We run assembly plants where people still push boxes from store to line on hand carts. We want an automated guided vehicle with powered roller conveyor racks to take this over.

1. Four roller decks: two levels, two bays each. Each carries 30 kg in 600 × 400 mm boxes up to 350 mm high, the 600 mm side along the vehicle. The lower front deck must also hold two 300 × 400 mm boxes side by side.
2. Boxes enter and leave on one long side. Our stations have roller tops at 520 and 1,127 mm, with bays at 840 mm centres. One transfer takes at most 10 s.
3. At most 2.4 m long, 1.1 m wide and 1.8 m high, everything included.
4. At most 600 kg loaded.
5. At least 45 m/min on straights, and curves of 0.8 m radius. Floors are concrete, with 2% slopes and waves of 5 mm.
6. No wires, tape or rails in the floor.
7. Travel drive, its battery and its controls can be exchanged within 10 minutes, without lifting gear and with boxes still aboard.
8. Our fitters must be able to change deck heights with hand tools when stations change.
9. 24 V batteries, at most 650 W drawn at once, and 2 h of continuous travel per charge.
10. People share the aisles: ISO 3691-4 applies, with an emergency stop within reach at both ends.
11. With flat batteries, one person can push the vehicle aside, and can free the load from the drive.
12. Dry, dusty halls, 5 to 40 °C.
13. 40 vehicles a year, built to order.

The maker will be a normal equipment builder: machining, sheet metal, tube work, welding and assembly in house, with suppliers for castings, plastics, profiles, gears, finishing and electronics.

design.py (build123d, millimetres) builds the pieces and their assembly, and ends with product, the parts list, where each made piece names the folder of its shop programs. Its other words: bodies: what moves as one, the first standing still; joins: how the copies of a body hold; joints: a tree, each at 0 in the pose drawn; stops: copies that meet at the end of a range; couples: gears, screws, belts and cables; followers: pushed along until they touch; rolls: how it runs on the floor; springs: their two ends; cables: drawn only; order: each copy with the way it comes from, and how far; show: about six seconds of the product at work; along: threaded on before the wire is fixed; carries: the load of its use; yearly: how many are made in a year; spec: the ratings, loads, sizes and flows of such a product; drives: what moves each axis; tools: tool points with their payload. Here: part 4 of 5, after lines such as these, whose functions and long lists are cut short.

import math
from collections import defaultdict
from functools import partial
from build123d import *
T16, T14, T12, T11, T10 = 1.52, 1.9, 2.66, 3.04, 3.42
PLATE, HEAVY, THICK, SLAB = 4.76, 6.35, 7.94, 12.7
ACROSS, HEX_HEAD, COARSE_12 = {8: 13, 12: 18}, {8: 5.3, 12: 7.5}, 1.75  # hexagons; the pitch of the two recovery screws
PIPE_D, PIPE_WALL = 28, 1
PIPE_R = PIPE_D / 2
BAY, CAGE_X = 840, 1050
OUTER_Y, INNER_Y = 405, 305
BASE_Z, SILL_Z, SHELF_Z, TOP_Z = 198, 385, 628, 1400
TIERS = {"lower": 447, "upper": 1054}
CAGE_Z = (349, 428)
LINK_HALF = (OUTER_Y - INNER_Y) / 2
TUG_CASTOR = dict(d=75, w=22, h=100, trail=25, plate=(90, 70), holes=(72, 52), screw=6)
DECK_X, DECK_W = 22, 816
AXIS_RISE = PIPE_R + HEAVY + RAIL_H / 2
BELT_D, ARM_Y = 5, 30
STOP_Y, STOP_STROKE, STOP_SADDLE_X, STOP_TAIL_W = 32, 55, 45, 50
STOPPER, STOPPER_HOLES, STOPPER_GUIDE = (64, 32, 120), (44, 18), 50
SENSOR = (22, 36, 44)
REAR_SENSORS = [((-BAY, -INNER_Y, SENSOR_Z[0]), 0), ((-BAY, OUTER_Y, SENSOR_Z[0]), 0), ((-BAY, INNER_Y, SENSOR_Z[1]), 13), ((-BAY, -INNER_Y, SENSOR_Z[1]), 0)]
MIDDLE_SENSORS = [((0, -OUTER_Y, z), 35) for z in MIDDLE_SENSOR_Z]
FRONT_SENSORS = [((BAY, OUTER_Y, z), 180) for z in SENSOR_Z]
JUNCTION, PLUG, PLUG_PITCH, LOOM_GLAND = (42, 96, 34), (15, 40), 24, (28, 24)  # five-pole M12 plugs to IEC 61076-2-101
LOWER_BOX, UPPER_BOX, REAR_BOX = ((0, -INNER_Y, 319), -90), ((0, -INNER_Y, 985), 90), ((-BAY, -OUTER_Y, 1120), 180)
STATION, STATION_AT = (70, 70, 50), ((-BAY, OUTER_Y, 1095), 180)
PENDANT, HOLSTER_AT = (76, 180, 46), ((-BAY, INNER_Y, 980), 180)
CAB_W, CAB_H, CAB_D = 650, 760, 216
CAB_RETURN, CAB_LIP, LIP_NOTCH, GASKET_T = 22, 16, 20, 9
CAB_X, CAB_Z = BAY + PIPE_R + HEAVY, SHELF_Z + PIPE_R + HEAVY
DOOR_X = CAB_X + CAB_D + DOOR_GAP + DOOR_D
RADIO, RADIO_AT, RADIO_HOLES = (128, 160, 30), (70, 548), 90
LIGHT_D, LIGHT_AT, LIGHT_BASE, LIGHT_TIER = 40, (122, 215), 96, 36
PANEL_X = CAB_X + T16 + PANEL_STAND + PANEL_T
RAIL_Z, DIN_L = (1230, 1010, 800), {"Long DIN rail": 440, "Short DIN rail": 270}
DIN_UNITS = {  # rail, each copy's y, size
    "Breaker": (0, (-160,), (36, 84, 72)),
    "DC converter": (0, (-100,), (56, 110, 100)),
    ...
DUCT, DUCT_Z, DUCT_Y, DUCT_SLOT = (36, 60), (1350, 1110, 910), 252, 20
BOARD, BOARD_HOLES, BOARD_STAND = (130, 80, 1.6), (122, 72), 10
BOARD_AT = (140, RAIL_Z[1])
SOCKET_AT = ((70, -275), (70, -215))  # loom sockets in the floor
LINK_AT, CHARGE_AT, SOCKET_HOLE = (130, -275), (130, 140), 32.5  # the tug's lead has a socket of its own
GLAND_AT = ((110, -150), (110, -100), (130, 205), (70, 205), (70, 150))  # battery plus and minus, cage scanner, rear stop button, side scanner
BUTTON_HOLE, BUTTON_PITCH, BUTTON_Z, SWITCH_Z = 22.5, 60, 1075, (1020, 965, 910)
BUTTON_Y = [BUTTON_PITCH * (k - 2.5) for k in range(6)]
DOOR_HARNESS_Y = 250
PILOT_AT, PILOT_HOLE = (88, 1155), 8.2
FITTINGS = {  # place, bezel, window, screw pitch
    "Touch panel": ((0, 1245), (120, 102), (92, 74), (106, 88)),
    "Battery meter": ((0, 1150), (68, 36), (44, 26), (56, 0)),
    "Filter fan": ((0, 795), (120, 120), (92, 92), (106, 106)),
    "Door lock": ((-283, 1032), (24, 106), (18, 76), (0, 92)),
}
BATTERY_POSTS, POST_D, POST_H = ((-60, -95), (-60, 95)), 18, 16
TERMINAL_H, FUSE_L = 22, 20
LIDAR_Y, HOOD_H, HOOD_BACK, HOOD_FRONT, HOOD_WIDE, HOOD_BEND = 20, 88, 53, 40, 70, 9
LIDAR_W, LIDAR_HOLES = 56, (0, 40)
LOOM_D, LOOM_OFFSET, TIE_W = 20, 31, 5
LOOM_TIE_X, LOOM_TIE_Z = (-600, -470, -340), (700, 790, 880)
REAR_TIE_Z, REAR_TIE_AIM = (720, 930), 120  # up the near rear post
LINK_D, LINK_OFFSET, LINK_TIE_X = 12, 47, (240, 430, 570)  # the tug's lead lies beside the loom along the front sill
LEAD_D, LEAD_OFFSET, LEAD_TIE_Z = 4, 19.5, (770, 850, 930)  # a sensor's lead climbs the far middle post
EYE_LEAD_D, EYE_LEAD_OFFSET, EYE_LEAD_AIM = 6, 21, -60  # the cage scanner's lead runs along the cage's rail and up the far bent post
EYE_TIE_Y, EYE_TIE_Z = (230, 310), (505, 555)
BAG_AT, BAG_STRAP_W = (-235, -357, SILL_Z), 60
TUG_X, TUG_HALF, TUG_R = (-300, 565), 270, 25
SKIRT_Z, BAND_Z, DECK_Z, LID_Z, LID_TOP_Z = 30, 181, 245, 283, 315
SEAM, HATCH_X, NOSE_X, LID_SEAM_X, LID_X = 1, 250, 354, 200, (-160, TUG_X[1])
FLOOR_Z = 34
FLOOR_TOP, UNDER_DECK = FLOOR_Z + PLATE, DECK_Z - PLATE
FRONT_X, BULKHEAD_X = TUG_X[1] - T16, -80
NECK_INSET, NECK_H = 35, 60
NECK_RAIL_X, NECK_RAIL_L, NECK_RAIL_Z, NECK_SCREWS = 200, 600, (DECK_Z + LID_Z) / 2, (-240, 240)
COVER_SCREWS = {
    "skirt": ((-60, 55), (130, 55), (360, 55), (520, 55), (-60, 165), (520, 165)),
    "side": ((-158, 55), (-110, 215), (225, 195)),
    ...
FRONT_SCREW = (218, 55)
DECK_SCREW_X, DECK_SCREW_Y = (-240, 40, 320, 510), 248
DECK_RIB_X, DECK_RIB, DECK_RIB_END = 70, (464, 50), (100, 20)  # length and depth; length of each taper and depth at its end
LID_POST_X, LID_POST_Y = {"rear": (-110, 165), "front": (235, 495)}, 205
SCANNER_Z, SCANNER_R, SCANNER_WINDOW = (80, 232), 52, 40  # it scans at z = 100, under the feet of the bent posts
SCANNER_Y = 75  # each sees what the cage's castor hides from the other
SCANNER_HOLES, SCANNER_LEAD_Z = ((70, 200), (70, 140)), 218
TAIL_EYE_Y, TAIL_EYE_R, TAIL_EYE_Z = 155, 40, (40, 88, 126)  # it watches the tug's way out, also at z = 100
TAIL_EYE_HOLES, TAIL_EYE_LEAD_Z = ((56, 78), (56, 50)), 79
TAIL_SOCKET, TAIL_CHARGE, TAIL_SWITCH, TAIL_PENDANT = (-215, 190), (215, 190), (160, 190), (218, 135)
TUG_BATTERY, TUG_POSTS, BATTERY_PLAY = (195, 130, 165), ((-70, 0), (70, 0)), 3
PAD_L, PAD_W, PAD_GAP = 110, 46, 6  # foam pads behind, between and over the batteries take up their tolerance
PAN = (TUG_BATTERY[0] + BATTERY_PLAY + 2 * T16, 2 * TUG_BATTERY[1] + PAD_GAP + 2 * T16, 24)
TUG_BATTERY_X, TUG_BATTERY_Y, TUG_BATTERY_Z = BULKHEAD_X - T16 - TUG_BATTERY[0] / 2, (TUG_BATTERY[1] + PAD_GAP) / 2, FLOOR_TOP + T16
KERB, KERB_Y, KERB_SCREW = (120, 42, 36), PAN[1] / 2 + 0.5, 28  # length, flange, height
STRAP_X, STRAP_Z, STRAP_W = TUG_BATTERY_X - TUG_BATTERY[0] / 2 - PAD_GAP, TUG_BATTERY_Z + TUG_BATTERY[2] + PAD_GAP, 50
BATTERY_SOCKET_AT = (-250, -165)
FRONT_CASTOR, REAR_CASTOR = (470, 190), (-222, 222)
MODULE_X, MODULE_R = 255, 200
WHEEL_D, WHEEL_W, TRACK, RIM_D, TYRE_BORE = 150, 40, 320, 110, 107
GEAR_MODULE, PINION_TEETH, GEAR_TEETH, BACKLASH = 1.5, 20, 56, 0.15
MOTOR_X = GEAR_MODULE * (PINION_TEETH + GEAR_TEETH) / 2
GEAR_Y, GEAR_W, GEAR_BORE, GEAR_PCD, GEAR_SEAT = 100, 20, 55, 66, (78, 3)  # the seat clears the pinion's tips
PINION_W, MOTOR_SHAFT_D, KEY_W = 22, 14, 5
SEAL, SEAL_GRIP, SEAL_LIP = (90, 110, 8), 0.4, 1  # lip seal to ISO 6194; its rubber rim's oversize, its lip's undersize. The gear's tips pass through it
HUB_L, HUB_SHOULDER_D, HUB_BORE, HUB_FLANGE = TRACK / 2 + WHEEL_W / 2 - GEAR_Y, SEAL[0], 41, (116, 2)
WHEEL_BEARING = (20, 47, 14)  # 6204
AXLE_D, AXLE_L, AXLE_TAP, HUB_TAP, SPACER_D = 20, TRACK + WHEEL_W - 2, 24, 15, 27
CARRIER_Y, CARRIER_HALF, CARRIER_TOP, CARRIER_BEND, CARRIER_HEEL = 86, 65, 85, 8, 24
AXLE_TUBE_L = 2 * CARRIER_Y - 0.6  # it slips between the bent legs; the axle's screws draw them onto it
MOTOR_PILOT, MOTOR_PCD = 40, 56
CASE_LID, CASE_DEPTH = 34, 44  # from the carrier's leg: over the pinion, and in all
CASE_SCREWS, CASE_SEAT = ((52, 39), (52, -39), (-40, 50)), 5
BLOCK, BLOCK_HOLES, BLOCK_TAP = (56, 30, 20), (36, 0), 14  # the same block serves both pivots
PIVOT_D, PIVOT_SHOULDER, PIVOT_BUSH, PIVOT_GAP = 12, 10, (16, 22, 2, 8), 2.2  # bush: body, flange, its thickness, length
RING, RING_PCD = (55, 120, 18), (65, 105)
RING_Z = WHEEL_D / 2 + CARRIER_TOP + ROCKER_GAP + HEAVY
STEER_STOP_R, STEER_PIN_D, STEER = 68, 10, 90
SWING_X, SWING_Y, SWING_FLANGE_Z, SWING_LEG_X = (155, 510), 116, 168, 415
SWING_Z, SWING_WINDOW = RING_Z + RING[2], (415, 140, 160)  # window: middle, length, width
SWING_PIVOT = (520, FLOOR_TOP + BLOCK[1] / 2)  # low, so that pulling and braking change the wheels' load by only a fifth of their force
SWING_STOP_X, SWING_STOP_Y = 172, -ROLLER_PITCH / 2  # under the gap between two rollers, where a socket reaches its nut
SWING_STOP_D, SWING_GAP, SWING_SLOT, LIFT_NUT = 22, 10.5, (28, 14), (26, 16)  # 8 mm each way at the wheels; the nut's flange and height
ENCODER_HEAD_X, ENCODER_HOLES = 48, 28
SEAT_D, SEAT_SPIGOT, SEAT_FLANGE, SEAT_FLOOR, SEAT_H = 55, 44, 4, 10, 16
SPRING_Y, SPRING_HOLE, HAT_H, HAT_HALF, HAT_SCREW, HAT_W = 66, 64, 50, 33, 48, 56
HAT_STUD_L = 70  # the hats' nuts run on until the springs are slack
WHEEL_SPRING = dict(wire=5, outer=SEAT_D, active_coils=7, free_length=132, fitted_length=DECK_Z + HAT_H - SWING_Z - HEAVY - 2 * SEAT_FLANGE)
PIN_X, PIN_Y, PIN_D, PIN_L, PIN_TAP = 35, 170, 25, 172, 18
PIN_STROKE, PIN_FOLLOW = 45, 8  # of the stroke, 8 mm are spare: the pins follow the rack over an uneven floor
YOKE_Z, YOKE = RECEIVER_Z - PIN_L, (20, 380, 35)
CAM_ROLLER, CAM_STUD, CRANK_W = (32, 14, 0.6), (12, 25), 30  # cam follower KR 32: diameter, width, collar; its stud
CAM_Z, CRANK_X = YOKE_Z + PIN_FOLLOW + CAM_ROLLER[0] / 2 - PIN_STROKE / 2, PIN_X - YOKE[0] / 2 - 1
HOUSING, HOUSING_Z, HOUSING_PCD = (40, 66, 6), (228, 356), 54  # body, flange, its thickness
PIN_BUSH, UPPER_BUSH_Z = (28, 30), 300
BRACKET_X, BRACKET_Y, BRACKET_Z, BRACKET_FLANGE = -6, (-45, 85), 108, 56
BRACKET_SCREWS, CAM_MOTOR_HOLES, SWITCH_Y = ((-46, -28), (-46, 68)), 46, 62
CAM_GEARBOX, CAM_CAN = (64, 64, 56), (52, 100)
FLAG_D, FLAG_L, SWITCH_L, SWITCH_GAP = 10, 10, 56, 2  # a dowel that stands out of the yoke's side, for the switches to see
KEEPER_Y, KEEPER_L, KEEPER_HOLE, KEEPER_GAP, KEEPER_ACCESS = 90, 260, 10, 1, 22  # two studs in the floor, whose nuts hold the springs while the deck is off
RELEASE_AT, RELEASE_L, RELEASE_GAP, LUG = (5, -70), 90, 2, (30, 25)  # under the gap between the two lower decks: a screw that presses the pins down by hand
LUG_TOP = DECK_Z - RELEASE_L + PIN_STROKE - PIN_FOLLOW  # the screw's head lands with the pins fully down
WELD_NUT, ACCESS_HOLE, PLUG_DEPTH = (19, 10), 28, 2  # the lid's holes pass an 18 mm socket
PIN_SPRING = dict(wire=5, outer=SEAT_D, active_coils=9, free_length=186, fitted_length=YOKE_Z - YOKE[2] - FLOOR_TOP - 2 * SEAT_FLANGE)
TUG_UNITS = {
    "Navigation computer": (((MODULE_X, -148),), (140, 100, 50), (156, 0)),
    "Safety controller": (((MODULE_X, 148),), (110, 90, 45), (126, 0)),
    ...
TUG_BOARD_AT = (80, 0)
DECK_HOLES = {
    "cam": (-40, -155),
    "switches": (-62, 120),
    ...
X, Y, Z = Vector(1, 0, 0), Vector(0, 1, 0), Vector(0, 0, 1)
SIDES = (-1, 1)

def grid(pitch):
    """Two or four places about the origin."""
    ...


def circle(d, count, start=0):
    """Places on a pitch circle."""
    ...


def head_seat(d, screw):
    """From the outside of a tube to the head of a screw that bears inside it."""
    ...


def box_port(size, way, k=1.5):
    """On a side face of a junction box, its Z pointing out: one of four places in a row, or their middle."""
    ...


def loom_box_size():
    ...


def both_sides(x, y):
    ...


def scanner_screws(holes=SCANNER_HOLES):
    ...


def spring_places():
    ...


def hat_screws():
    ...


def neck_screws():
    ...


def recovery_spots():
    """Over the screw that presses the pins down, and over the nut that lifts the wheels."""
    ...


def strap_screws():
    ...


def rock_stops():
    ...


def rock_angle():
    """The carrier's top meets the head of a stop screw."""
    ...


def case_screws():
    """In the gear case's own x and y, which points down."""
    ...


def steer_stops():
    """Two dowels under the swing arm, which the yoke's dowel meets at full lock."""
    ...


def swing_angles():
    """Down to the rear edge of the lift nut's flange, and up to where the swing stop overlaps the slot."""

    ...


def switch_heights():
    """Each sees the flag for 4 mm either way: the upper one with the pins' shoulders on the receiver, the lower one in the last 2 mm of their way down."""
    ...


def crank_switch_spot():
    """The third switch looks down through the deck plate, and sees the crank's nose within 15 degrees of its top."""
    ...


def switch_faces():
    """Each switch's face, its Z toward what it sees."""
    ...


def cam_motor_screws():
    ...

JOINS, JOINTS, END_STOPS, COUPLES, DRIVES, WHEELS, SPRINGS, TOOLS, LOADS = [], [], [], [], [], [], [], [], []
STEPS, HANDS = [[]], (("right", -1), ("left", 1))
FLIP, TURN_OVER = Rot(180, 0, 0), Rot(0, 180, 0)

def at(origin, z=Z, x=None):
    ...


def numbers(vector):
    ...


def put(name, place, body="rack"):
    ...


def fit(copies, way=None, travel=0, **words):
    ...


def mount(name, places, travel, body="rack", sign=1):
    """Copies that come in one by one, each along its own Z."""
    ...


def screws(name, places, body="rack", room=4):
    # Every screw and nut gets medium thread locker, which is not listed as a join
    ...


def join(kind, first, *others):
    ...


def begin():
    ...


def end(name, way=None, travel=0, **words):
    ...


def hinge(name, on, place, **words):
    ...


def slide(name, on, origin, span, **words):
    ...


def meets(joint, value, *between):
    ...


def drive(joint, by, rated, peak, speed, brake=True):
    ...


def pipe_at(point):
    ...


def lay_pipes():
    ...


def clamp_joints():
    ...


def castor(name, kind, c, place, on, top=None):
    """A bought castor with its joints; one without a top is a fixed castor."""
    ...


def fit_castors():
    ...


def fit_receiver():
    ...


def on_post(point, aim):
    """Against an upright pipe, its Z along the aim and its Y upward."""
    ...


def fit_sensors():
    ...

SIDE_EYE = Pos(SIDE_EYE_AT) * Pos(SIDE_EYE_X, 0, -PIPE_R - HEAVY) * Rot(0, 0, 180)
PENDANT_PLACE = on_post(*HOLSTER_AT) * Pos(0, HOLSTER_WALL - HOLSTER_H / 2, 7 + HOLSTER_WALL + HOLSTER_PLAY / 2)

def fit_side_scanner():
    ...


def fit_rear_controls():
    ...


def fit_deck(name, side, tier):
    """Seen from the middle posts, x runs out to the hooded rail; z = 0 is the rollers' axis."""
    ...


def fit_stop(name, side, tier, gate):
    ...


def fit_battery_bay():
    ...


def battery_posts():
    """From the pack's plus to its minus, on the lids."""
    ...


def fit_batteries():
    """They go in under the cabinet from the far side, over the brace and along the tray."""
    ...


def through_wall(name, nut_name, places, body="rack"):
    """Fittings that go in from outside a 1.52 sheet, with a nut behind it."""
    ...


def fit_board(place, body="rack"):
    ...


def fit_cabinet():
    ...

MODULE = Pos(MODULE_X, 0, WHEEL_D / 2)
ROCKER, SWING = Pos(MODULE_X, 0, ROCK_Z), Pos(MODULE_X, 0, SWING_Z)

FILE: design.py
def on_module(side, y, x=0):
    """A place on one side of the wheel module, its Z pointing outward; the other side is the same, turned half round."""
    return MODULE * Rot(0, 0, 90 - 90 * side) * at((x, y, 0), Y, X)


def fit_gearmotor(hand, side):
    pinion, out, motor = f"{hand} pinion", Y * side, on_module(side, CARRIER_Y, MOTOR_X)
    turned_in = motor * Rot(0, 0, 180 / PINION_TEETH)
    unit = fit([put("Gearbox", motor, "rocker"), put("Drive motor", motor, "rocker"), put("Gearbox shaft", turned_in, pinion)], -out, 230)
    screws("Screw M5x16", [motor * Pos(x, y, HEAVY) for x, y in circle(MOTOR_PCD, 4, 45)], "rocker")
    seat = turned_in * Pos(0, 0, GEAR_Y - 1 - CARRIER_Y)
    small, = mount("Pinion", [seat], 28, pinion)
    mount("Shaft washer", [seat * Pos(0, 0, PINION_W)], 6, pinion)
    screws("Button screw M5x12", [seat * Pos(0, 0, PINION_W + T14)], pinion)
    hinge(pinion, "rocker", at(motor.position, Y))
    drive(f"{hand} wheel", [unit[0], unit[2]], 15, 30, 640)  # 0.64 N m at 3000 rpm through 10:1 and 2.8:1
    return small


def fit_drive_wheel(hand, side, small):
    wheel, hub, out, deep = f"{hand} wheel", on_module(side, GEAR_Y), Y * side, WHEEL_BEARING[2]
    leg = on_module(side, CARRIER_Y + HEAVY)
    mount("Wheel spacer", [leg], 95, "rocker")
    begin()
    case, = fit(put("Gear case", leg, "rocker"))
    join("press", case, *mount("Wheel seal", [leg * Pos(0, 0, CASE_DEPTH - SEAL[2])], 12, "rocker"))
    end(f"{hand} gear case", out, 95)
    screws("Screw M4x12", [leg * Pos(x, y, CASE_SEAT) for x, y in case_screws()], "rocker", CASE_DEPTH)
    begin()
    body, = fit(put("Wheel hub", hub, wheel))
    tyre, = mount("Drive tyre", [hub * Pos(0, 0, HUB_L - WHEEL_W)], 45, wheel)
    large, = mount("Wheel gear", [hub], 25, wheel, -1)
    screws("Button screw M5x30", [hub * Pos(x, y, 0) * FLIP for x, y in circle(GEAR_PCD, 4)], wheel)
    rings = lambda z: [put("Wheel bearing outer ring", hub * Pos(0, 0, z), wheel), put("Wheel bearing inner ring", hub * Pos(0, 0, z), "rocker")]
    first = fit(rings(0), -out, 20)
    mount("Bearing spacer", [hub * Pos(0, 0, deep)], HUB_L, "rocker")
    second = fit(rings(HUB_L - deep), out, 20)
    join("press", body, tyre, first[0], second[0])  # the tyre is stretched on against its flange, and bonded too
    end(wheel, out, HUB_L + 15)
    mount("Axle washer", [hub * Pos(0, 0, HUB_L)], 6, "rocker")
    screws("Screw M10x25", [hub * Pos(0, 0, HUB_L + PLATE)], "rocker")
    hinge(wheel, "rocker", at(hub.position, Y))
    COUPLES.append({"follows": f"{hand} pinion", "drive": wheel, "ratio": -GEAR_TEETH / PINION_TEETH, "between": [small, large]})
    WHEELS.append([wheel, tyre])


ROCK_PIVOTS = [ROCKER * at((side * CARRIER_HALF, 0, 0), X * side, Y * side) for side in SIDES]
SWING_PIVOTS = [at((SWING_PIVOT[0], side * (SWING_Y - PIVOT_GAP), SWING_PIVOT[1]), Y * side, X * side) for side in SIDES]


def block_screws(pivots, plate):
    """Through a plate of that thickness into the pivot blocks."""
    return [p * at((x, BLOCK[1] / 2 + plate, -BLOCK[2] / 2), Y) for p in pivots for x, _ in grid(BLOCK_HOLES)]


def press_bushes(fork, pivots, body):
    join("press", fork, *mount("Pivot bush", [p * Pos(0, 0, PIVOT_GAP) for p in pivots], 10, body, -1))


def fit_rocker_yoke():
    top = Pos(MODULE_X, 0, RING_Z)
    begin()
    yoke, = fit(put("Rocker yoke", ROCKER, "steering"))
    press_bushes(yoke, ROCK_PIVOTS, "steering")
    dowel, = mount("Dowel 10x20", [top * Pos(0, STEER_STOP_R, -HEAVY)], 12, "steering")
    join("press", dowel, yoke)
    heads = screws("Screw M8x12", [top * Pos(x, y, -HEAVY) * FLIP for x, y in rock_stops()], "steering")
    inner, _ = fit([put("Slewing inner ring", top, "steering"), put("Slewing outer ring", top, "suspension")], Z, 20)
    screws("Screw M5x16", [top * Pos(x, y, -HEAVY) * FLIP for x, y in circle(RING_PCD[0], 4, 45)], "steering")
    end("rocker yoke", Z, 60)
    mount("Pivot screw", ROCK_PIVOTS, 30, "rocker")
    for side, head in zip(SIDES, heads):
        meets("rocker", side * rock_angle(), "Wheel carrier-1", head)
    return dowel, inner


def fit_swing_arm(dowel, inner):
    top = SWING * Pos(0, 0, HEAVY)
    begin()
    arm, = fit(put("Swing arm", Pos(), "suspension"))
    press_bushes(arm, SWING_PIVOTS, "suspension")
    stops = mount("Dowel 10x20", [top * Pos(x, y, 0) * FLIP for x, y in steer_stops()], 12, "suspension")
    join("press", arm, *stops)
    mount("Swing stop", [Pos(SWING_STOP_X, SWING_STOP_Y, SWING_Z + HEAVY)], 10, "suspension")
    screws(f"Hex screw M12x{RELEASE_L}", [Pos(SWING_STOP_X, SWING_STOP_Y, SWING_Z) * FLIP], "suspension")
    mount("Spring seat", wheel_spring_seats(), 10, "suspension")
    screws("Screw M10x16", [p * Pos(0, 0, SEAT_FLOOR) for p in wheel_spring_seats()], "suspension")
    for pivot in SWING_PIVOTS:
        fit(put("Pivot block", pivot, "tug"), -Z, 35)
    mount("Pivot screw", SWING_PIVOTS, 30, "tug")
    end("swing arm", Z, 170)
    screws("Screw M5x16", [top * Pos(x, y, 0) for x, y in circle(RING_PCD[1], 4, 45)], "suspension")
    join("glue", inner, *mount("Encoder ring", [SWING * Pos(0, 0, -10)], 25, "steering"))  # retaining compound
    mount("Encoder head", [top * Pos(ENCODER_HEAD_X, 0, 0)], 20, "suspension")
    screws("Screw M4x8", [top * Pos(x, y, 3) for x, y in both_sides(ENCODER_HEAD_X, ENCODER_HOLES / 2)], "suspension")
    for side, stop in zip(SIDES, stops):
        meets("steering", -side * STEER, dowel, stop)


def wheel_spring_seats():
    return [Pos(x, y, SWING_Z + HEAVY) for x, y in spring_places()]


def fit_module():
    hinge("suspension", "tug", at((SWING_PIVOT[0], 0, SWING_PIVOT[1]), Y), range=swing_angles())
    hinge("steering", "suspension", SWING, range=[-STEER, STEER])  # no motor of its own: the two wheels turn and hold it
    hinge("rocker", "steering", at(ROCKER.position, X), range=[-rock_angle(), rock_angle()], holds_by="load")  # it follows the floor
    begin()
    fit(put("Wheel carrier", MODULE, "rocker"))
    fit([put("Pivot block", p, "rocker") for p in ROCK_PIVOTS], -Z, 130)
    screws("Screw M8x16", block_screws(ROCK_PIVOTS, HEAVY), "rocker")
    fit_swing_arm(*fit_rocker_yoke())
    fit(put("Axle tube", MODULE * at((0, -AXLE_TUBE_L / 2, 0), Y), "rocker"), -Z, 55)
    fit(put("Axle", MODULE * at((0, -AXLE_L / 2, 0), Y), "rocker"), Y, 280)
    pinions = [fit_gearmotor(hand, side) for hand, side in HANDS]
    for (hand, side), pinion in zip(HANDS, pinions):
        fit_drive_wheel(hand, side, pinion)
    end("wheel module", Z, 250)
    screws("Screw M8x16", block_screws(SWING_PIVOTS, PLATE), "tug")


def bolted_seats(places, plate):
    """Spring seats on a plate of that thickness, each with a nut behind it."""
    mount("Spring seat", places, 10, "tug")
    screws("Screw M10x25", [p * Pos(0, 0, SEAT_FLOOR) for p in places], "tug")
    mount("Nut M10", [p * Pos(0, 0, -plate) * FLIP for p in places], 16, "tug")


def seat_springs(name, sizes, seats, travel, body, other):
    feet = [seat * Pos(0, 0, SEAT_FLANGE) for seat in seats]
    for copy, foot in zip(mount(name, feet, travel, body), feet):
        SPRINGS.append({"copy": copy, "from": [body, numbers(foot.position)], "to": [other, numbers(foot.position + Z * sizes["fitted_length"])]})


def fit_wheel_springs():
    """They drop in through the deck plate. The hats' nuts draw them down 47 mm along the studs, and let them off the same way."""
    lift, = mount("Lift nut", [Pos(SWING_STOP_X, SWING_STOP_Y, DECK_Z + SWING_GAP)], 35, "suspension")
    for angle, copy in zip(swing_angles(), (lift, "Swing stop-1")):
        meets("suspension", angle, copy, "Deck plate-1")
    seat_springs("Wheel spring", WHEEL_SPRING, wheel_spring_seats(), 60, "suspension", "tug")
    for x, y in spring_places():
        begin()
        hat, = fit(put("Spring hat", Pos(x, y, DECK_Z), "tug"))
        bolted_seats([Pos(x, y, DECK_Z + HAT_H) * FLIP], T11)
        end(f"{hat} with seat", Z, HAT_STUD_L)
    mount("Lock nut M8", [Pos(x, y, DECK_Z + T11) for x, y in hat_screws()], HAT_STUD_L, "tug")


def fit_cam_drive():
    face = at((BRACKET_X - HEAVY, 0, CAM_Z), X, Y)
    crank = at((CRANK_X - SLAB, 0, CAM_Z), X, Z)
    stud = crank * Pos(PIN_STROKE / 2, 0, SLAB)
    begin()
    fit(put("Cam bracket", Pos(), "tug"))
    unit = fit([put("Cam motor", face, "tug"), put("Cam motor shaft", at(face.position, X, Z), "tow cam")], -X, 45)
    screws("Button screw M6x16", [face * Pos(x, y, HEAVY) for x, y in cam_motor_screws()], "tug")
    *switches, crank_switch = switch_faces()
    mount("Proximity switch", switches, 40, "tug", -1)
    mount("Switch nut", [at((BRACKET_X - HEAVY, SWITCH_Y, z), -X) for z in switch_heights()], 35, "tug")
    begin()
    fit(put("Tow crank", crank, "tow cam"))
    fit([put("Cam stud", stud, "tow cam"), put("Cam roller", stud, "cam roller")], X, CAM_STUD[1] + 4)
    mount("Stud nut", [stud * Pos(0, 0, -SLAB) * FLIP], 16, "tow cam")
    end("crank", X, 30)
    screws("Set screw M5x8", [crank * at((-CRANK_W / 2, 0, SLAB / 2), -X)], "tow cam")
    end("cam drive", -Z, 20)
    screws("Button screw M6x10", [Pos(x, y, DECK_Z) for x, y in BRACKET_SCREWS], "tug")
    mount("Proximity switch", [crank_switch], 20, "tug", -1)
    mount("Switch nut", [Pos(*crank_switch_spot(), DECK_Z)], SWITCH_L, "tug")
    hinge("tow cam", "tug", crank, range=[0, 180])
    hinge("cam roller", "tow cam", stud)
    drive("tow cam", unit, 25, 40, 72)


def fit_tow_pins():
    """The keepers' nuts draw the springs down 67 mm, and stay just above the yoke's highest place: the deck then goes on and comes off without load."""
    feet = [Pos(x, y, FLOOR_TOP) for x, y in both_sides(PIN_X, PIN_Y)]
    bolted_seats(feet, PLATE)
    keepers = [Pos(x, y, 0) for x, y in both_sides(PIN_X, KEEPER_Y)]
    mount("Keeper stud", [p * Pos(0, 0, FLOOR_Z - 9 + KEEPER_L) for p in keepers], 20, "tug")
    mount("Nut M8", [p * Pos(0, 0, FLOOR_TOP) for p in keepers], KEEPER_L, "tug")
    mount("Nut M8", [p * Pos(0, 0, FLOOR_Z) * FLIP for p in keepers], 16, "tug")
    seat_springs("Pin spring", PIN_SPRING, feet, 25, "tug", "tow pins")
    side = PIN_X - YOKE[0] / 2
    begin()
    yoke, = fit(put("Pin yoke", Pos(PIN_X, 0, YOKE_Z), "tow pins"))
    join("weld", yoke, *fit(put("Yoke lug", Pos(side, RELEASE_AT[1], LUG_TOP - SLAB), "tow pins"), -X, 10))  # MAG fillets
    join("press", yoke, *mount("Dowel 10x20", [at((side - FLAG_L, SWITCH_Y, switch_heights()[0]), X)], 15, "tow pins", -1))
    mount("Tow pin", [Pos(x, y, YOKE_Z) for x, y in both_sides(PIN_X, PIN_Y)], 10, "tow pins")
    seats = [Pos(x, y, YOKE_Z - YOKE[2]) * FLIP for x, y in both_sides(PIN_X, PIN_Y)]
    mount("Spring seat", seats, 10, "tow pins")
    screws("Screw M10x60", [p * Pos(0, 0, SEAT_FLOOR) for p in seats], "tow pins")
    end("tow pins", Z, 150)
    mount("Lock nut M8", [p * Pos(0, 0, YOKE_Z + PIN_FOLLOW + KEEPER_GAP) for p in keepers], 90, "tug")
    slide("tow pins", "tug", (PIN_X, 0, YOKE_Z), [PIN_FOLLOW - PIN_STROKE, 0])
    meets("tow pins", 0, "Tow pin-1", "Receiver plate-1")


def fit_pin_housings():
    for x, y in both_sides(PIN_X, PIN_Y):
        begin()
        housing, = fit(put("Pin housing", Pos(x, y, DECK_Z), "tug"))
        lower, upper = mount("Pin bush", [Pos(x, y, HOUSING_Z[0])], 35, "tug", -1), mount("Pin bush", [Pos(x, y, UPPER_BUSH_Z)], 60, "tug")
        join("press", housing, *lower, *upper)
        end(f"{housing} with bushes", Z, 25)
    # Tightened last, with the pins run in: the housings have play in the deck plate, and take their pitch from the pins
    screws("Screw M5x12", [Pos(x + a, y + b, DECK_Z + HOUSING[2]) for x, y in both_sides(PIN_X, PIN_Y) for a, b in circle(HOUSING_PCD, 4, 45)], "tug")


def fit_chassis():
    shelf_z = TUG_CASTOR["h"] + HEAVY / 2
    floor, = fit(put("Floor plate", Pos(0, 0, FLOOR_Z), "tug"))
    bulkhead, = fit(put("Bulkhead", at((BULKHEAD_X, 0, 0), X, Y), "tug"), Z, 20)
    join("weld", floor, bulkhead)  # MAG fillets throughout the chassis
    for name, side in zip(("Right wall", "Left wall"), SIDES):
        wall, = fit(put(name, Pos(), "tug"), Y * side, 45)
        join("weld", wall, floor, bulkhead)
        for shelf_name, (x, y) in (("Front shelf", FRONT_CASTOR), ("Rear shelf", REAR_CASTOR)):
            join("weld", wall, *fit(put(shelf_name, Pos(x, side * y, shelf_z) * Rot(90 - 90 * side, 0, 0), "tug"), -Y * side, 20))
    kerbs = [Pos(STRAP_X, side * KERB_Y, FLOOR_TOP + KERB[2] / 2) * Rot(90 - 90 * side, 0, 0) for side in SIDES]
    join("weld", floor, *fit([put("Battery kerb", kerb, "tug") for kerb in kerbs], Z, 10))  # on the side away from the batteries
    join("weld", *fit(put("Front wall", at((FRONT_X - PLATE, 0, 0), X, Y), "tug"), X, 20), floor, "Front shelf-1", "Front shelf-2")


def cover_screws(*names):
    """The covers' holes are a size larger, for the scatter of the welded chassis."""
    screws("Button screw M4x6", [at((x, side * TUG_HALF, z), Y * side) for name in names for x, z in COVER_SCREWS[name] for side in SIDES], "tug")


def fit_scanners():
    for x, y in both_sides(TUG_X[1], SCANNER_Y):
        nose = at((x, y, 0), X, Y)
        fit([put("Safety scanner", nose, "tug"), put("Scanner window", Pos(x + SCANNER_R, y, SCANNER_Z[0] + SCANNER_WINDOW), "tug")], X, 20)
        screws("Screw M5x16", [nose * Pos(a, b, -T16 - PLATE) * FLIP for a, b in reversed(scanner_screws())], "tug")


def fit_release():
    """A jack screw, parked clear of the lug. Run down until its head lands on the deck plate, it presses the pins down against their springs."""
    head = Vector(*RELEASE_AT, LUG_TOP + PIN_FOLLOW + RELEASE_GAP + RELEASE_L)
    screw, = screws(f"Hex screw M12x{RELEASE_L}", [Pos(head)], "release")
    span = [round((head.Z - z) / COARSE_12 * 360) for z in (LID_TOP_Z - PLUG_DEPTH - HEX_HEAD[12], DECK_Z)]
    JOINTS.append({"name": "release", "type": "screw", "on": "tug", "moves": "release", "at": numbers(head), "axis": [0, 0, -1], "pitch": COARSE_12, "range": span, "after": {"tow cam": 180}})
    for turn, copy in zip(span, ("Lid plug-1", "Deck plate-1")):
        meets("release", turn, screw, copy)


def fit_tug_deck():
    begin()
    deck, = fit(put("Deck plate", Pos(0, 0, UNDER_DECK), "tug"))
    neck, = fit(put("Lid neck", Pos(), "tug"), Z, 10)
    join("weld", deck, neck, *mount("Weld nut", [Pos(*RELEASE_AT, UNDER_DECK) * FLIP], 10, "tug"))
    join("weld", deck, *fit(put("Deck rib", at((DECK_RIB_X, 0, UNDER_DECK), X, Y), "tug"), -Z, 10))  # stitch welds, on the side away from the pins
    screws(f"Hex screw M8x{HAT_STUD_L}", [Pos(x, y, UNDER_DECK) * FLIP for x, y in hat_screws()], "tug")
    join("press", neck, *mount("Clinch nut M4", [p * Pos(0, 0, -T16) * FLIP for p in neck_screws()], 6, "tug"))
    join("snap", deck, *mount("Large grommet", [Pos(MODULE_X, 0, UNDER_DECK)], 12, "tug"))
    join("snap", deck, *mount("Small grommet", [Pos(x, y, UNDER_DECK) for x, y in DECK_HOLES.values()], 12, "tug"))
    mount("Battery socket", [Pos(*BATTERY_SOCKET_AT, UNDER_DECK) * FLIP], 26, "tug")
    mount("Socket nut", [Pos(*BATTERY_SOCKET_AT, DECK_Z)], 24, "tug")
    fit_pin_housings()
    fit_cam_drive()
    end("tug deck", Z, 290)
    screws("Button screw M5x16", [Pos(*spot, DECK_Z) for x in DECK_SCREW_X for spot in both_sides(x, DECK_SCREW_Y)], "tug")
    fit_release()
    fit_wheel_springs()
    for name, (spots, _, holes) in TUG_UNITS.items():
        mount(name, [Pos(x, y, DECK_Z) for x, y in spots], 70, "tug")
        screws("Screw M4x8", [Pos(x + a, y + b, DECK_Z + 3) for x, y in spots for a, b in grid(holes)], "tug")
    fit_board(Pos(*TUG_BOARD_AT, DECK_Z) * Rot(0, 0, -90), "tug")


def tug_posts():
    """From the pack's plus to its minus, on the lids."""
    return [Vector(TUG_BATTERY_X + x, side * TUG_BATTERY_Y, TUG_BATTERY_Z + TUG_BATTERY[2]) for side in SIDES for x, _ in TUG_POSTS[::-side]]


def fit_pack():
    begin()
    tray, = fit(put("Battery pan", Pos(BULKHEAD_X - PAN[0] / 2, 0, FLOOR_TOP) * FLIP, "tug"))
    join("glue", tray, *fit(put("Battery pad", at((TUG_BATTERY_X, -GASKET_T / 2, TUG_BATTERY_Z + PAD_W / 2), Y, X), "tug"), Z, 30))
    packs = mount("Tug battery", [Pos(x, y, TUG_BATTERY_Z) for x, y in both_sides(TUG_BATTERY_X, TUG_BATTERY_Y)], 60, "tug")
    for k, post in enumerate(tug_posts()):
        join("clamp", *mount("Battery terminal" if k else "Tug battery fuse", [Pos(post) * Rot(0, 0, -90)], 22, "tug"), packs[k // 2])  # its own pinch screw
    end("battery pack", -X, 230)
    begin()
    strap, = fit(put("Battery strap", Pos(), "tug"))
    join("glue", strap, *mount("Battery pad", [at((STRAP_X, 0, STRAP_Z - PAD_L / 2 - 16), X, Z), Pos(TUG_BATTERY_X, 0, STRAP_Z) * FLIP], 10, "tug"))
    end("battery strap", -X, 240)
    screws("Button screw M5x8", strap_screws(), "tug")


def fit_tail():
    spot = lambda place: at((TUG_X[0], *place), -X, Y)
    begin()
    join("weld", *fit(put("Tail cover", Pos(), "tug")), *fit(put("Tail top", Pos(0, 0, LID_Z - SEAM - T16), "tug"), Z, 10))
    for name, place in (("Link socket", TAIL_SOCKET), ("Charge socket", TAIL_CHARGE), ("Pendant socket", TAIL_PENDANT)):
        through_wall(name, "Socket nut", [spot(place)], "tug")
    through_wall("Selector switch", "Contact block", [spot(TAIL_SWITCH)], "tug")
    back = at((TUG_X[0], TAIL_EYE_Y, 0), -X, -Y)
    fit([put("Tail scanner", back, "tug"), put("Tail scanner window", Pos(TUG_X[0] - TAIL_EYE_R, TAIL_EYE_Y, TAIL_EYE_Z[1]), "tug")], -X, 20)
    screws("Screw M5x12", [back * Pos(a, b, -T16) * FLIP for a, b in scanner_screws(TAIL_EYE_HOLES)], "tug")
    end("tail cover", -X, 180)


def fit_neck_rails():
    for _, side in HANDS:
        rail = at((NECK_RAIL_X, side * (TUG_HALF - NECK_INSET + PIPE_R), NECK_RAIL_Z), X, Y * side)
        begin()
        copy, = fit(put("Neck rail", rail, "tug"))
        join("press", copy, *mount("Pipe plug", [rail * turn * Pos(0, 0, NECK_RAIL_L / 2) for turn in (Pos(), FLIP)], 16, "tug"))
        end(f"{copy} with plugs", Y * side, 40)
    screws("Screw M4x8", [p * Pos(0, 0, head_seat(PIPE_D, 4)) for p in neck_screws()], "tug", PIPE_D)


def fit_tug():
    begin()
    fit_chassis()
    for hand, side in HANDS:
        castor(f"{hand} tug castor", "Tug castor", TUG_CASTOR, Pos(FRONT_CASTOR[0], side * FRONT_CASTOR[1], TUG_CASTOR["h"]), "tug", "top")
        castor(f"{hand} fixed castor", "Fixed castor", TUG_CASTOR, Pos(REAR_CASTOR[0], side * REAR_CASTOR[1], TUG_CASTOR["h"]), "tug")
    fit(put("Skirt", Pos(), "tug"), X, 750)
    fit(put("Nose cover", Pos(), "tug"), X, 330)
    cover_screws("skirt", "nose")
    screws("Button screw M4x6", [at((TUG_X[1], side * FRONT_SCREW[0], FRONT_SCREW[1]), X) for side in SIDES], "tug")
    fit_scanners()
    fit_module()
    fit_tow_pins()
    fit_tug_deck()
    fit_pack()
    fit_tail()
    for side in SIDES:
        for name in ("Side cover", "Grip hatch"):
            fit(put(name, at((0, side * (TUG_HALF - T16 / 2) + T16 / 2, 0), -Y, X), "tug"), Y * side, 10)
    cover_screws("tail", "side", "hatch")
    fit_neck_rails()
    for name, xs in LID_POST_X.items():
        posts = [Pos(*spot, DECK_Z) for x in xs for spot in both_sides(x, LID_POST_Y)]
        mount("Lid post", posts, 70, "tug")
        begin()
        join("weld", *fit(put(f"{name.title()} lid", Pos(0, 0, LID_TOP_Z), "tug")), *fit(put(f"{name.title()} lid rim", Pos(), "tug"), -Z, 10))  # TIG corner seam
        end(f"{name} lid", Z, 120)
        screws("Button screw M5x8", [p * Pos(0, 0, LID_TOP_Z - DECK_Z + T16) for p in posts], "tug")
    join("snap", "Rear lid-1", *mount("Lid plug", [Pos(x, y, LID_TOP_Z) for x, y in recovery_spots()], 10, "tug"))
    end("tug", -Z, 400)  # driven from its pendant, it creeps in from the rear with its pins down, and raises them; its lead is plugged in after


def fit_loom_ties():
    ties = [("Cable tie", (x, -INNER_Y, SILL_Z), X, -Y) for x in LOOM_TIE_X] + [("Cable tie", (0, -INNER_Y, z), Z, Y) for z in LOOM_TIE_Z]
    ties += [("Cable tie", (-BAY, -OUTER_Y, z), Z, X.rotate(Axis.Z, REAR_TIE_AIM)) for z in REAR_TIE_Z]
    ties += [("Link tie", (x, -INNER_Y, SILL_Z), X, -Y) for x in LINK_TIE_X] + [("Lead tie", (0, OUTER_Y, z), Z, Y) for z in LEAD_TIE_Z]
    ties += [("Scanner tie", (CAGE_X, y, CAGE_Z[1]), Y, Z) for y in EYE_TIE_Y] + [("Scanner tie", (CAGE_X, OUTER_Y, z), Z, X.rotate(Axis.Z, EYE_LEAD_AIM)) for z in EYE_TIE_Z]
    for name, point, along, out in ties:
        join("tie", *fit(put(name, at(point, along, out)), in_place="tied"), pipe_at(Vector(point))[0])
    join("tie", *fit(put("Cable bag", Pos(*BAG_AT)), in_place="tied"), pipe_at(Vector(BAG_AT[0], -INNER_Y, SILL_Z))[0])


lay_pipes()
clamp_joints()
fit_castors()
fit_receiver()
fit_sensors()
fit_battery_bay()
fit_side_scanner()
fit_cabinet()
fit_batteries()
DECKS = [(f"{tier} {bay}", side, z) for tier, z in TIERS.items() for bay, side in zip(("rear", "front"), SIDES)]
for deck_name, deck_side, deck_z in DECKS:
    fit_deck(deck_name, deck_side, deck_z)
    fit_stop(deck_name, deck_side, deck_z, deck_name == "lower front")
# The tug rides the floor on its own wheels, and the rack would lift off its pins
JOINTS.append({"name": "float", "type": "slide", "on": "rack", "moves": "tug", "at": [0, 0, DECK_Z], "axis": [0, 0, -1], "range": [0, 5], "lifts_off": True})
fit_tug()
fit_rear_controls()
fit_loom_ties()


CABLES = []
LOOM, LEAD, RED, BLUE = "#b4b8c8 plastic", "black rubber", "#b82020 rubber", "#2848a8 rubber"


def cable(d, finish, body, *route):
    """A cable by its corners, each rounded to 3.4 diameters. A body's name after a corner makes that corner the slack loop."""
    points, bodies = [], []
    for item in route:
        if isinstance(item, str):
            bodies[-1] = item
        else:
            points.append(Vector(item))
            bodies.append(bodies[-1] if bodies else body)
    legs = [b - a for a, b in zip(points, points[1:])]
    ways = [leg.normalized() for leg in legs]
    through = [(body, points[0], ways[0])]
    for k, corner in enumerate(points[1:-1]):
        reach = max(3.4 * d * math.tan(math.radians(ways[k].get_angle(ways[k + 1])) / 2), d)
        if bodies[k] != bodies[k + 1]:
            reach = 0.7 * min(legs[k].length, legs[k + 1].length)
        through += [(bodies[k], corner - ways[k] * reach, ways[k]), (bodies[k + 1], corner + ways[k + 1] * reach, ways[k + 1])]
    through.append((bodies[-1], points[-1], ways[-1]))
    CABLES.append({"d": d, "finish": finish, "through": [[on, numbers(point), numbers(way)] for on, point, way in through]})


def box_lead(spot, way, k=1.5, reach=PLUG[1], size=JUNCTION):
    """A point on the axis of one of a junction box's ports, so far from its face."""
    return (on_post(*spot) * box_port(size, way, k) * Pos(0, 0, reach)).position


def sensor_lead(spot, way, reach=0):
    """A point off one side of a box sensor."""
    return (on_post(*spot) * Pos(way.X * (SENSOR[0] / 2 + reach), way.Y * (SENSOR[1] / 2 + reach), 7 + SENSOR[2] / 2)).position


def in_floor(spot, z):
    return Vector(CAB_X + spot[0], spot[1], CAB_Z + z)


def beside_post(x, y, aim, offset):
    """On the floor under a lead that is tied to a post."""
    return Vector(x, y) + X.rotate(Axis.Z, aim) * offset


def wire_looms():
    loom_y, riser, plug, (near, far) = -INNER_Y - LOOM_OFFSET, LOOM_OFFSET - INNER_Y, -34, SOCKET_AT
    lower = lambda way, reach: box_lead(LOWER_BOX, way, reach=reach, size=loom_box_size())
    rear, gland, bag = box_lead(REAR_BOX, -Y, reach=LOOM_GLAND[1]), LOOM_GLAND[1], Vector(BAG_AT)
    post, link_y = beside_post(-BAY, -OUTER_Y, REAR_TIE_AIM, LOOM_OFFSET), -INNER_Y - LINK_OFFSET
    climb = [(rear.X, loom_y, SILL_Z), (rear.X, loom_y, 490), (rear.X, post.Y, 610), post + Z * 690, post + Z * 955, rear - Z * 22, rear]
    cable(LOOM_D, LOOM, "rack", in_floor(near, plug), in_floor(near, -80), (915, -356, 490), (905, loom_y, SILL_Z), (200, loom_y, SILL_Z), lower(X, gland + 26), lower(X, gland))
    cable(LOOM_D, LOOM, "rack", lower(-X, gland), lower(-X, gland + 26), (-180, loom_y, SILL_Z), *climb)
    cable(LOOM_D, LOOM, "rack", in_floor(far, plug), in_floor(far, -140), (820, riser, 425), (760, riser, SILL_Z + 27), (0, riser, SILL_Z + 27), box_lead(UPPER_BOX, -Y, reach=gland))
    sill = [(920, -374, 490), (905, link_y, SILL_Z), (200, link_y, SILL_Z), (100, link_y, 246)]
    tail = [(bag.X + 10, bag.Y, 224), (bag.X, bag.Y, 330), (bag.X, bag.Y, 436), (-385, TAIL_SOCKET[0], 436), (-385, *TAIL_SOCKET)]
    cable(LINK_D, LOOM, "rack", in_floor(LINK_AT, plug), in_floor(LINK_AT, -80), *sill, *tail, "tug", (TUG_X[0] + plug, *TAIL_SOCKET))

def wire_rear_controls():
    start, between, under = (on_post(*STATION_AT) * Pos(0, -STATION[1] / 2, 7 + STATION[2] / 2)).position, INNER_Y + LINK_HALF, TIERS["upper"] - 42
    gland = GLAND_AT[3]
    along = [(start.X, start.Y, under), (start.X + 20, between, under), (BAY + 40, between, under), (BAY + 40, between, CAB_Z - 70)]
    cable(6, LEAD, "rack", start, *along, in_floor(gland, -70), in_floor(gland, 70), *ducted(28, (180, CAB_Z + 150, DUCT_Z[2]), din_port("Safety relay", 0, -1)))
    start = (PENDANT_PLACE * Pos(0, 0, PENDANT[2] / 2)).position
    down = [start - Z * 30, (-BAY - 26, INNER_Y + 24, 860), (-BAY - 26, INNER_Y + 24, 620), (-BAY - 34, INNER_Y - 40, 400), (-420, TAIL_PENDANT[0], 400)]
    cable(7, LEAD, "rack", start, *down, (-420, *TAIL_PENDANT), "tug", (TUG_X[0] - 34, *TAIL_PENDANT))  # a coiled lead that stretches to 5 m and is tied nowhere


def upper_port(side, k):
    """The last two points of a lead that comes to the upper box from the rear (side = -1) or the front."""
    return [box_lead(UPPER_BOX, -X * side, k, PLUG[1] + more) for more in (30, 0)]


def wire_decks():
    for _, side, tier in DECKS:
        z = tier - 21
        motor = [(side * 62, -side * ARM_Y, tier + AXIS_RISE - 8), (side * 62, -side * ARM_Y, z)]
        stop = [(side * BAY / 2, OUTER_Y + STOP_Y - STOPPER[1] / 2, z), (side * BAY / 2, OUTER_Y - 17, z), (side * 72, OUTER_Y - 17, z)]
        for k, start in enumerate((motor, stop)):
            x = start[-1][0]
            if tier == TIERS["lower"]:
                port = box_lead(LOWER_BOX, Y, 1.5 + side * (k + 0.5), size=loom_box_size())
                cable(5, LEAD, "rack", *start, (x, -290, z), (port.X, port.Y, z), port)
            else:
                cable(5, LEAD, "rack", *start, (x, -180, z), *upper_port(side, 3 - k))


def wire_sensors():
    for k, spot in enumerate(REAR_SENSORS):
        way, port = X * -math.copysign(1, spot[0][1]), box_lead(REAR_BOX, -X, k)
        out, rail = sensor_lead(spot, way, 45), DECK_X - BAY - 3
        past_pendant = [(rail, out.Y, port.Z), (rail, -180, port.Z), (port.X, -240, port.Z)] if spot[0][1] == OUTER_Y else []
        cable(LEAD_D, LEAD, "rack", sensor_lead(spot, way), out, (port.X, out.Y, out.Z), (port.X, out.Y, port.Z), *past_pendant, port)
    for k, (spot, way) in enumerate(zip(MIDDLE_SENSORS, (Y, -Y))):
        start, (turn, port) = sensor_lead(spot, way), upper_port(1, k)
        between = [(LEAD_OFFSET, -INNER_Y - LINK_HALF, z) for z in (start.Z - 46, port.Z)]
        cable(LEAD_D, LEAD, "rack", start, *([start - Z * 20, *between] if k else [(start.X, start.Y, port.Z)]), turn - Y * 50, turn, port)
    for k, (spot, tier) in enumerate(zip(FRONT_SENSORS, TIERS.values())):
        start, under, outside, inside, top = sensor_lead(spot, -Y), tier - 27, OUTER_Y + LEAD_OFFSET, OUTER_Y - 25, TIERS["upper"] - 34
        x = BAY - 25  # between the post and the gate's block
        drop = [start, start - Z * 24, (x, outside, start.Z - 54), (x, outside, under), (x, inside, under)]
        climb = [(90, inside, under), (45, outside, under), (0, outside, under), (0, outside, top), (-48, outside, top), (-48, -150, top)]
        cable(LEAD_D, LEAD, "rack", *drop, *([(-40, inside, under), (-40, -150, under)] if k else climb), *upper_port(-1, k))


def din_port(name, dy, up, index=0):
    """A terminal on the upper (up = 1) or lower face of a rail unit: y, z and the duct that it faces, if there is one."""
    row, ys, (_, h, _) = DIN_UNITS[name]
    return ys[index] + dy, RAIL_Z[row] + up * h / 2, (*DUCT_Z, None)[row + (up < 0)]


def ducted(lane, a, b):
    """From terminal to terminal through the slots of the ducts, lane mm above the mounting plate."""
    x, turn = PANEL_X + lane, math.copysign(DUCT_Y, a[0] + b[0])
    over = [(x, turn, a[2]), (x, turn, b[2])] if a[2] != b[2] else []
    return [(x, a[0], a[1]), (x, a[0], a[2]), *over, (x, b[0], b[2]), (x, b[0], b[1])]


def wire_cabinet():
    low, middle = DUCT_Z[2], DUCT_Z[1]
    field = partial(din_port, "Field terminal strip")
    board = lambda dy, up: (BOARD_AT[0] + dy, BOARD_AT[1] + up * (BOARD[1] / 2 - 5), middle if up > 0 else low)
    posts = [post + Z * TERMINAL_H for post in battery_posts()]
    fuse = posts[0] + Vector(POST_D / 2 + 1 + FUSE_L, 0, -7)
    cable(6, LEAD, "rack", posts[1], posts[1] + Z * 40, posts[2] + Z * 40, posts[2])
    cable(6, LEAD, "rack", in_floor(CHARGE_AT, 18), in_floor(CHARGE_AT, 70), *ducted(32, (CHARGE_AT[1], CAB_Z + 100, low), din_port("Breaker", 0, -1)))
    leads = ([fuse, fuse + X * 70], [posts[3], posts[3] + Z * 44, posts[3] + Vector(100, -120, 24)])
    for lead, gland, lane, y in zip(leads, GLAND_AT, (26, 38), (-180, -120)):
        cable(6, LEAD, "rack", *lead, in_floor(gland, -130), in_floor(gland, 70), *ducted(lane, (y, CAB_Z + 150, low), din_port("Breaker", 0, -1)))
    eye, gland = Vector(CAGE_X, LIDAR_Y + 28, CAGE_Z[1] + 80), GLAND_AT[2]
    rail, post = CAGE_Z[1] + EYE_LEAD_OFFSET, beside_post(CAGE_X, OUTER_Y, EYE_LEAD_AIM, EYE_LEAD_OFFSET)
    tied = [eye + Y * 60, (CAGE_X, 200, rail), (CAGE_X, 340, rail), post + Z * (rail + 4), post + Z * (SHELF_Z - 42)]
    cable(EYE_LEAD_D, LEAD, "rack", eye, *tied, in_floor(gland, -62), in_floor(gland, 24))
    eye, side_gland, between = (SIDE_EYE * Pos(-LIDAR_W / 2, 0, -16)).position, GLAND_AT[4], INNER_Y + LINK_HALF + 10
    down = [(BAY - 50, eye.Y, eye.Z), (BAY - 50, between, eye.Z), (BAY + 48, between, eye.Z), (BAY + 48, between, CAB_Z - 82)]
    cable(EYE_LEAD_D, LEAD, "rack", eye, *down, in_floor(side_gland, -82), in_floor(side_gland, 24))
    for d, finish, lane, a, b in (
        (5, RED, 22, din_port("Breaker", 0, 1), din_port("DC converter", 0, 1)),
        (5, RED, 32, din_port("Breaker", 0, 1), din_port("Contactor", 0, 1)),
        (5, RED, 38, din_port("Breaker", 0, 1), din_port("Terminal strip", -40, 1)),
        (5, RED, 36, din_port("Contactor", 0, -1), din_port("Contactor", 0, -1, 1)),
        (5, RED, 26, din_port("Contactor", 0, 1, 1), din_port("Terminal strip", 40, 1)),
        (4, BLUE, 16, din_port("DC converter", 0, -1), din_port("Terminal strip", 0, 1)),
        (4, BLUE, 21, din_port("Terminal strip", 20, 1), din_port("Controller", -60, -1)),
        (4, BLUE, 44, din_port("Terminal strip", -20, 1), din_port("Ethernet switch", 0, -1)),
        (4, BLUE, 16, din_port("Terminal strip", 40, -1), din_port("Safety relay", 0, -1)),
        *[(4, BLUE, 39 + 4 * k, din_port("Safety relay", 0, 1), din_port("Contactor", 0, 1, k)) for k in range(2)],
        (4, BLUE, 32, din_port("Safety relay", 0, 1), din_port("Controller", -80, -1)),
        (5, BLUE, 14.5, din_port("Controller", 0, -1), board(0, 1)),
        (5, BLUE, 20, din_port("Controller", 80, 1), din_port("Input extension", 0, 1)),
        (5, BLUE, 20, din_port("Controller", -60, 1), din_port("Ethernet switch", 0, 1)),
        (5, RED, 14.5, din_port("Terminal strip", 20, -1), board(-40, -1)),
        (5, RED, 26, din_port("Terminal strip", 0, -1), field(-80, 1)),
        (5, BLUE, 22, din_port("Safety relay", 0, -1), field(-20, 1)),
        (5, RED, 14.5, board(-20, -1), field(60, 1)),
        *[(5, BLUE, 26 + 6 * k, din_port("Controller", 20 + 20 * k, -1), field(20 + 20 * k, 1)) for k in range(2)],
    ):
        cable(d, finish, "rack", *ducted(lane, a, b))
    for k, (spot, high, dy) in enumerate(((SOCKET_AT[0], 18, -80), (SOCKET_AT[1], 18, -40), (LINK_AT, 18, 0), (side_gland, 24, 40), (gland, 24, 80))):
        (y, z, _), x, level = field(dy, -1), PANEL_X + 12 + 7 * k, 80 - 9 * k
        cable(8 if k < 2 else 5, BLUE, "rack", in_floor(spot, high), in_floor(spot, level), (x, spot[1] - math.copysign(50, spot[1]), CAB_Z + level), (x, y, CAB_Z + level), (x, y, z))
    for spot, high, lane, y in ((LINK_AT, 18, 44, -200), (gland, 24, 38, 200)):
        cable(5, BLUE, "rack", in_floor(spot, high), in_floor(spot, 100), *ducted(lane, (y, CAB_Z + 190, low), din_port("Ethernet switch", 0, -1)))
    top = lambda dy: din_port("Controller", dy, 1)
    light = in_floor(LIGHT_AT, CAB_H + 20)
    cable(5, BLUE, "rack", light, light - Z * 110, (PANEL_X + 80, 160, DUCT_Z[0] - 62), (PANEL_X + 80, 140, top(0)[1] - 2), (PANEL_X + 46, 140, top(0)[1] - 4))
    radio = Vector(CAB_X + RADIO_AT[0], -CAB_W / 2, CAB_Z + RADIO_AT[1])
    _, (y,), (_, _, depth) = DIN_UNITS["Ethernet switch"]
    cable(5, BLUE, "rack", radio, radio + Y * 30, (PANEL_X + 100, radio.Y + 40, radio.Z), (PANEL_X + 150, -120, radio.Z), (PANEL_X + 140, y, RAIL_Z[0]), (PANEL_X + depth, y, RAIL_Z[0]))


def wire_door():
    blocks, trunk = DOOR_X - T16 - 32, DOOR_HARNESS_Y
    rows = [(BUTTON_Z, BUTTON_Y[:-1])] + [(z, BUTTON_Y[1:-1]) for z in SWITCH_Z]
    for z, ys in rows:
        for a, b in zip(ys, ys[1:]):
            cable(3, BLUE, "door", (blocks, a + 14, z), (blocks, b - 14, z))
    cable(4, BLUE, "door", (blocks, BUTTON_Y[-2], BUTTON_Z - 19), (blocks, BUTTON_Y[-2], SWITCH_Z[0] + 19))
    ends = [((blocks, BUTTON_Y[-1] + 14, BUTTON_Z), "Safety relay")] + [((blocks, ys[-1] + 14, z), "Input extension") for z, ys in rows[1:]]
    ends += [((DOOR_X - 20, place[0] + window[0] / 2, place[1]), "Ethernet switch") for name, (place, _, window, _) in FITTINGS.items() if name == "Touch panel"]
    ends += [((DOOR_X - 24, FITTINGS["Battery meter"][2][0] / 2, PILOT_AT[1] - 14), "Terminal strip"), ((DOOR_X - 16, PILOT_AT[0] + 4, PILOT_AT[1]), "Controller")]
    ends += [((DOOR_X - 24, FITTINGS["Filter fan"][2][0] / 2, FITTINGS["Filter fan"][0][1]), "DC converter")]
    for k, ((x, y, z), unit) in enumerate(ends):
        lane, on_trunk = 15 + 4 * k, Vector(DOOR_X - 30 - 4 * (k % 2), trunk + 4 * (k // 2), 0)
        port = din_port(unit, {"Controller": 60, "Terminal strip": -40}.get(unit, 0), 1 if unit == "Safety relay" else -1)
        loop = [on_trunk + Z * z, on_trunk + Z * (CAB_Z + 50), "rack", (PANEL_X + lane, DUCT_Y, CAB_Z + 50)]
        cable(4, BLUE, "door", (x, y, z), (x, y + 60, z), *loop, (PANEL_X + lane, DUCT_Y, port[2]), (PANEL_X + lane, port[0], port[2]), (PANEL_X + lane, *port[:2]))


def deck_port(name, face, along=0, up=17, index=0):
    """A point on one side face of a unit on the tug's deck plate."""
    places, size, _ = TUG_UNITS[name]
    return Vector(*places[index], DECK_Z + up) + Vector(face.X * size[0] / 2, face.Y * size[1] / 2) + (Y if face.X else X) * along


def hole(name, z, dx=0, dy=0):
    return Vector(DECK_HOLES[name][0] + dx, DECK_HOLES[name][1] + dy, z)


def board_port(face, along):
    return Vector(*TUG_BOARD_AT, DECK_Z + BOARD_STAND + BOARD[2] + 2.5) + Vector(face.X * (BOARD[1] / 2 - 5), along)


def wire_tug_power():
    fuses, contactor, driver = [partial(deck_port, name) for name in ("Fuse holder", "Tug contactor", "Motor driver")]
    plus, right, left, minus = [post + Z * (TERMINAL_H - 7) for post in tug_posts()]
    fuse, plug = plus - Y * (POST_D / 2 + 1 + FUSE_L), Vector(*BATTERY_SOCKET_AT, UNDER_DECK - 34)
    cable(7, LEAD, "tug", right + Y * 14, left - Y * 14)
    for finish, dy, start in ((RED, 4, [fuse, fuse - Y * 20]), (LEAD, -4, [minus + X * 14, minus + X * 62, minus + Vector(62, -170)])):
        end, x = plug + Y * dy, plug.X + 56 - 1.5 * dy
        cable(7, finish, "tug", *start, (x, end.Y, fuse.Z), (x, end.Y, end.Z - 42), end - Z * 42, end)
    into = fuses(-Y, -14, 12)
    cable(10, LEAD, "tug", (into.X, plug.Y + 16, into.Z), into)
    cable(10, LEAD, "tug", fuses(X), contactor(-X))
    cable(10, LEAD, "tug", contactor(Y, -8), contactor(-Y, -8, index=1))
    cable(10, LEAD, "tug", contactor(Y, 0, 13, 1), deck_port("Branch fuse", -Y, 0, 13))
    branch = deck_port("Branch fuse", X)
    cable(5, RED, "tug", branch, branch + X * 40, board_port(-X, 40) - X * 45, board_port(-X, 40))
    for k, side in enumerate(SIDES):
        out, into = contactor(X, side * 12, 38, 1), driver(-X, -side * 41, index=k)
        cable(10, LEAD, "tug", out, out + X * 45, (0, side * 24, out.Z), (335, side * 24, out.Z), into - X * 30, into)
        motor, port, high = Vector(MODULE_X - side * MOTOR_X, side * 42, WHEEL_D / 2 + 30), driver(-X, -side * 15, 24, k), DECK_Z + 52
        inward = [motor + Z * 26, motor + Vector(side * (MOTOR_X - 15), 0, 26), (MODULE_X, side * 4.5, motor.Z + 26)]
        cable(7, LEAD, "rocker", motor, *inward, (MODULE_X, side * 4.5, high), "tug", (315, side * 8, high), (356, side * 56, high), port - X * 24, port)
    can, level = Vector(BRACKET_X - HEAVY - CAM_GEARBOX[2] / 2, -CAM_GEARBOX[0] / 2 - CAM_CAN[1], CAM_Z), DECK_Z + 21
    cable(5, LEAD, "tug", can, hole("cam", can.Z), hole("cam", level), board_port(-X, -40) - X * 85, board_port(-X, -40))
    charge, port = Vector(TUG_X[0] + 18, *TAIL_CHARGE), fuses(Y, -19, 21)
    cable(8, LEAD, "tug", charge, charge + X * 30, hole("charge", charge.Z), hole("charge", port.Z), port + Y * 110, port)


def wire_tug_signals():
    computer, safety, fuses, contactor, driver = [partial(deck_port, name) for name in ("Navigation computer", "Safety controller", "Fuse holder", "Tug contactor", "Motor driver")]
    out, into = fuses(-Y, 21, 8), computer(-X, 26, 8)
    cable(5, RED, "tug", out, (out.X, into.Y, out.Z), into)
    out, into = fuses(Y, 21, 11), safety(-X, -38, 11)
    cable(5, RED, "tug", out, (out.X, into.Y, out.Z), into)
    out, into = board_port(X, 0), computer(-X, 38, 14)
    cable(5, BLUE, "tug", out, out + X * 30, (out.X + 30, into.Y, into.Z), into)
    out, into = safety(X, -36, 8), computer(X, 40, 8)
    cable(4, BLUE, "tug", out, out + X * 65, (out.X + 65, into.Y, into.Z), into)
    out, into = contactor(Y, 0, 39, 1), safety(-X, -38, 39)
    cable(5, BLUE, "tug", out, (out.X, into.Y, into.Z), into)
    for a, b in (
        (contactor(Y, 15, 40), contactor(-Y, 15, 40, 1)),
        (computer(X, 28, 25), driver(-X, -35, 25)),
        (safety(X, -18, 25), driver(-X, 45, 25, 1)),
        (driver(Y, -20), driver(-Y, -20, index=1)),
        (computer(X, -32, 15), deck_port("Buzzer", -X, 0, 15)),
    ):
        cable(5, BLUE, "tug", a, b)
    *tails, crank = [(face * Pos(0, 0, -SWITCH_L)).position for face in switch_faces()]
    port, over = safety(-X, -27, 39), crank.Z + 16
    cable(4, LEAD, "tug", crank, (crank.X, crank.Y, over), (90, port.Y, over), port - X * 40, port)
    for side, tail in zip(SIDES, tails):
        z, port = tail.Z, safety(-X, -28 + 3 * side, 23)
        cable(4, LEAD, "tug", tail, (DECK_HOLES["switches"][0], SWITCH_Y, z), hole("switches", z, 0, 3 * side), hole("switches", port.Z, 0, 3 * side), port)
    head, port = Vector(MODULE_X + ENCODER_HEAD_X + 9, 0, SWING_Z + HEAVY + 8), computer(X, 13)
    cable(4, LEAD, "suspension", head, hole("encoder", head.Z), "tug", hole("encoder", port.Z), port + X * 20, port)
    for (hand, side), along, up in zip(HANDS, (5, 25), (55, 45)):
        eye, port = Vector(TUG_X[1], side * SCANNER_Y, SCANNER_LEAD_Z), safety(X, along, 38)
        cable(6, LEAD, "tug", eye, hole(f"{hand} nose", eye.Z), hole(f"{hand} nose", DECK_Z + up), (370, port.Y, DECK_Z + up), port + X * 20, port)
    socket, port = Vector(TUG_X[0] + 18, *TAIL_SOCKET), computer(-X, -25)
    cable(8, LEAD, "tug", socket, socket + X * 40, hole("tail", socket.Z, 0, -3), hole("tail", port.Z, 0, -3), (-140, -222, port.Z), (90, -222, port.Z), port - X * 50, port)
    port = safety(-X, -13, 28)
    cable(5, BLUE, "tug", socket + Y * 9, socket + Vector(40, 9), hole("tail", socket.Z, 0, 5), hole("tail", port.Z, 0, 5), (-175, -150, port.Z), (-175, port.Y, port.Z), port)
    for d, start, dx, port, way in ((5, Vector(TUG_X[0] + T16 + 44, *TAIL_SWITCH), -4.5, fuses(Y, 0, 23), Y * 40), (7, Vector(TUG_X[0] + 18, *TAIL_PENDANT), 2.5, safety(-X, -6, 19), -X * 350)):
        cable(d, LEAD, "tug", start, start + X * 16, hole("pendant", start.Z, dx), hole("pendant", port.Z, dx), port + way, port)
    eye, port = Vector(TUG_X[0], TAIL_EYE_Y, TAIL_EYE_LEAD_Z), safety(-X, -5, 29)
    cable(6, LEAD, "tug", eye, hole("tail scanner", eye.Z), hole("tail scanner", port.Z), (-90, port.Y, port.Z), port)
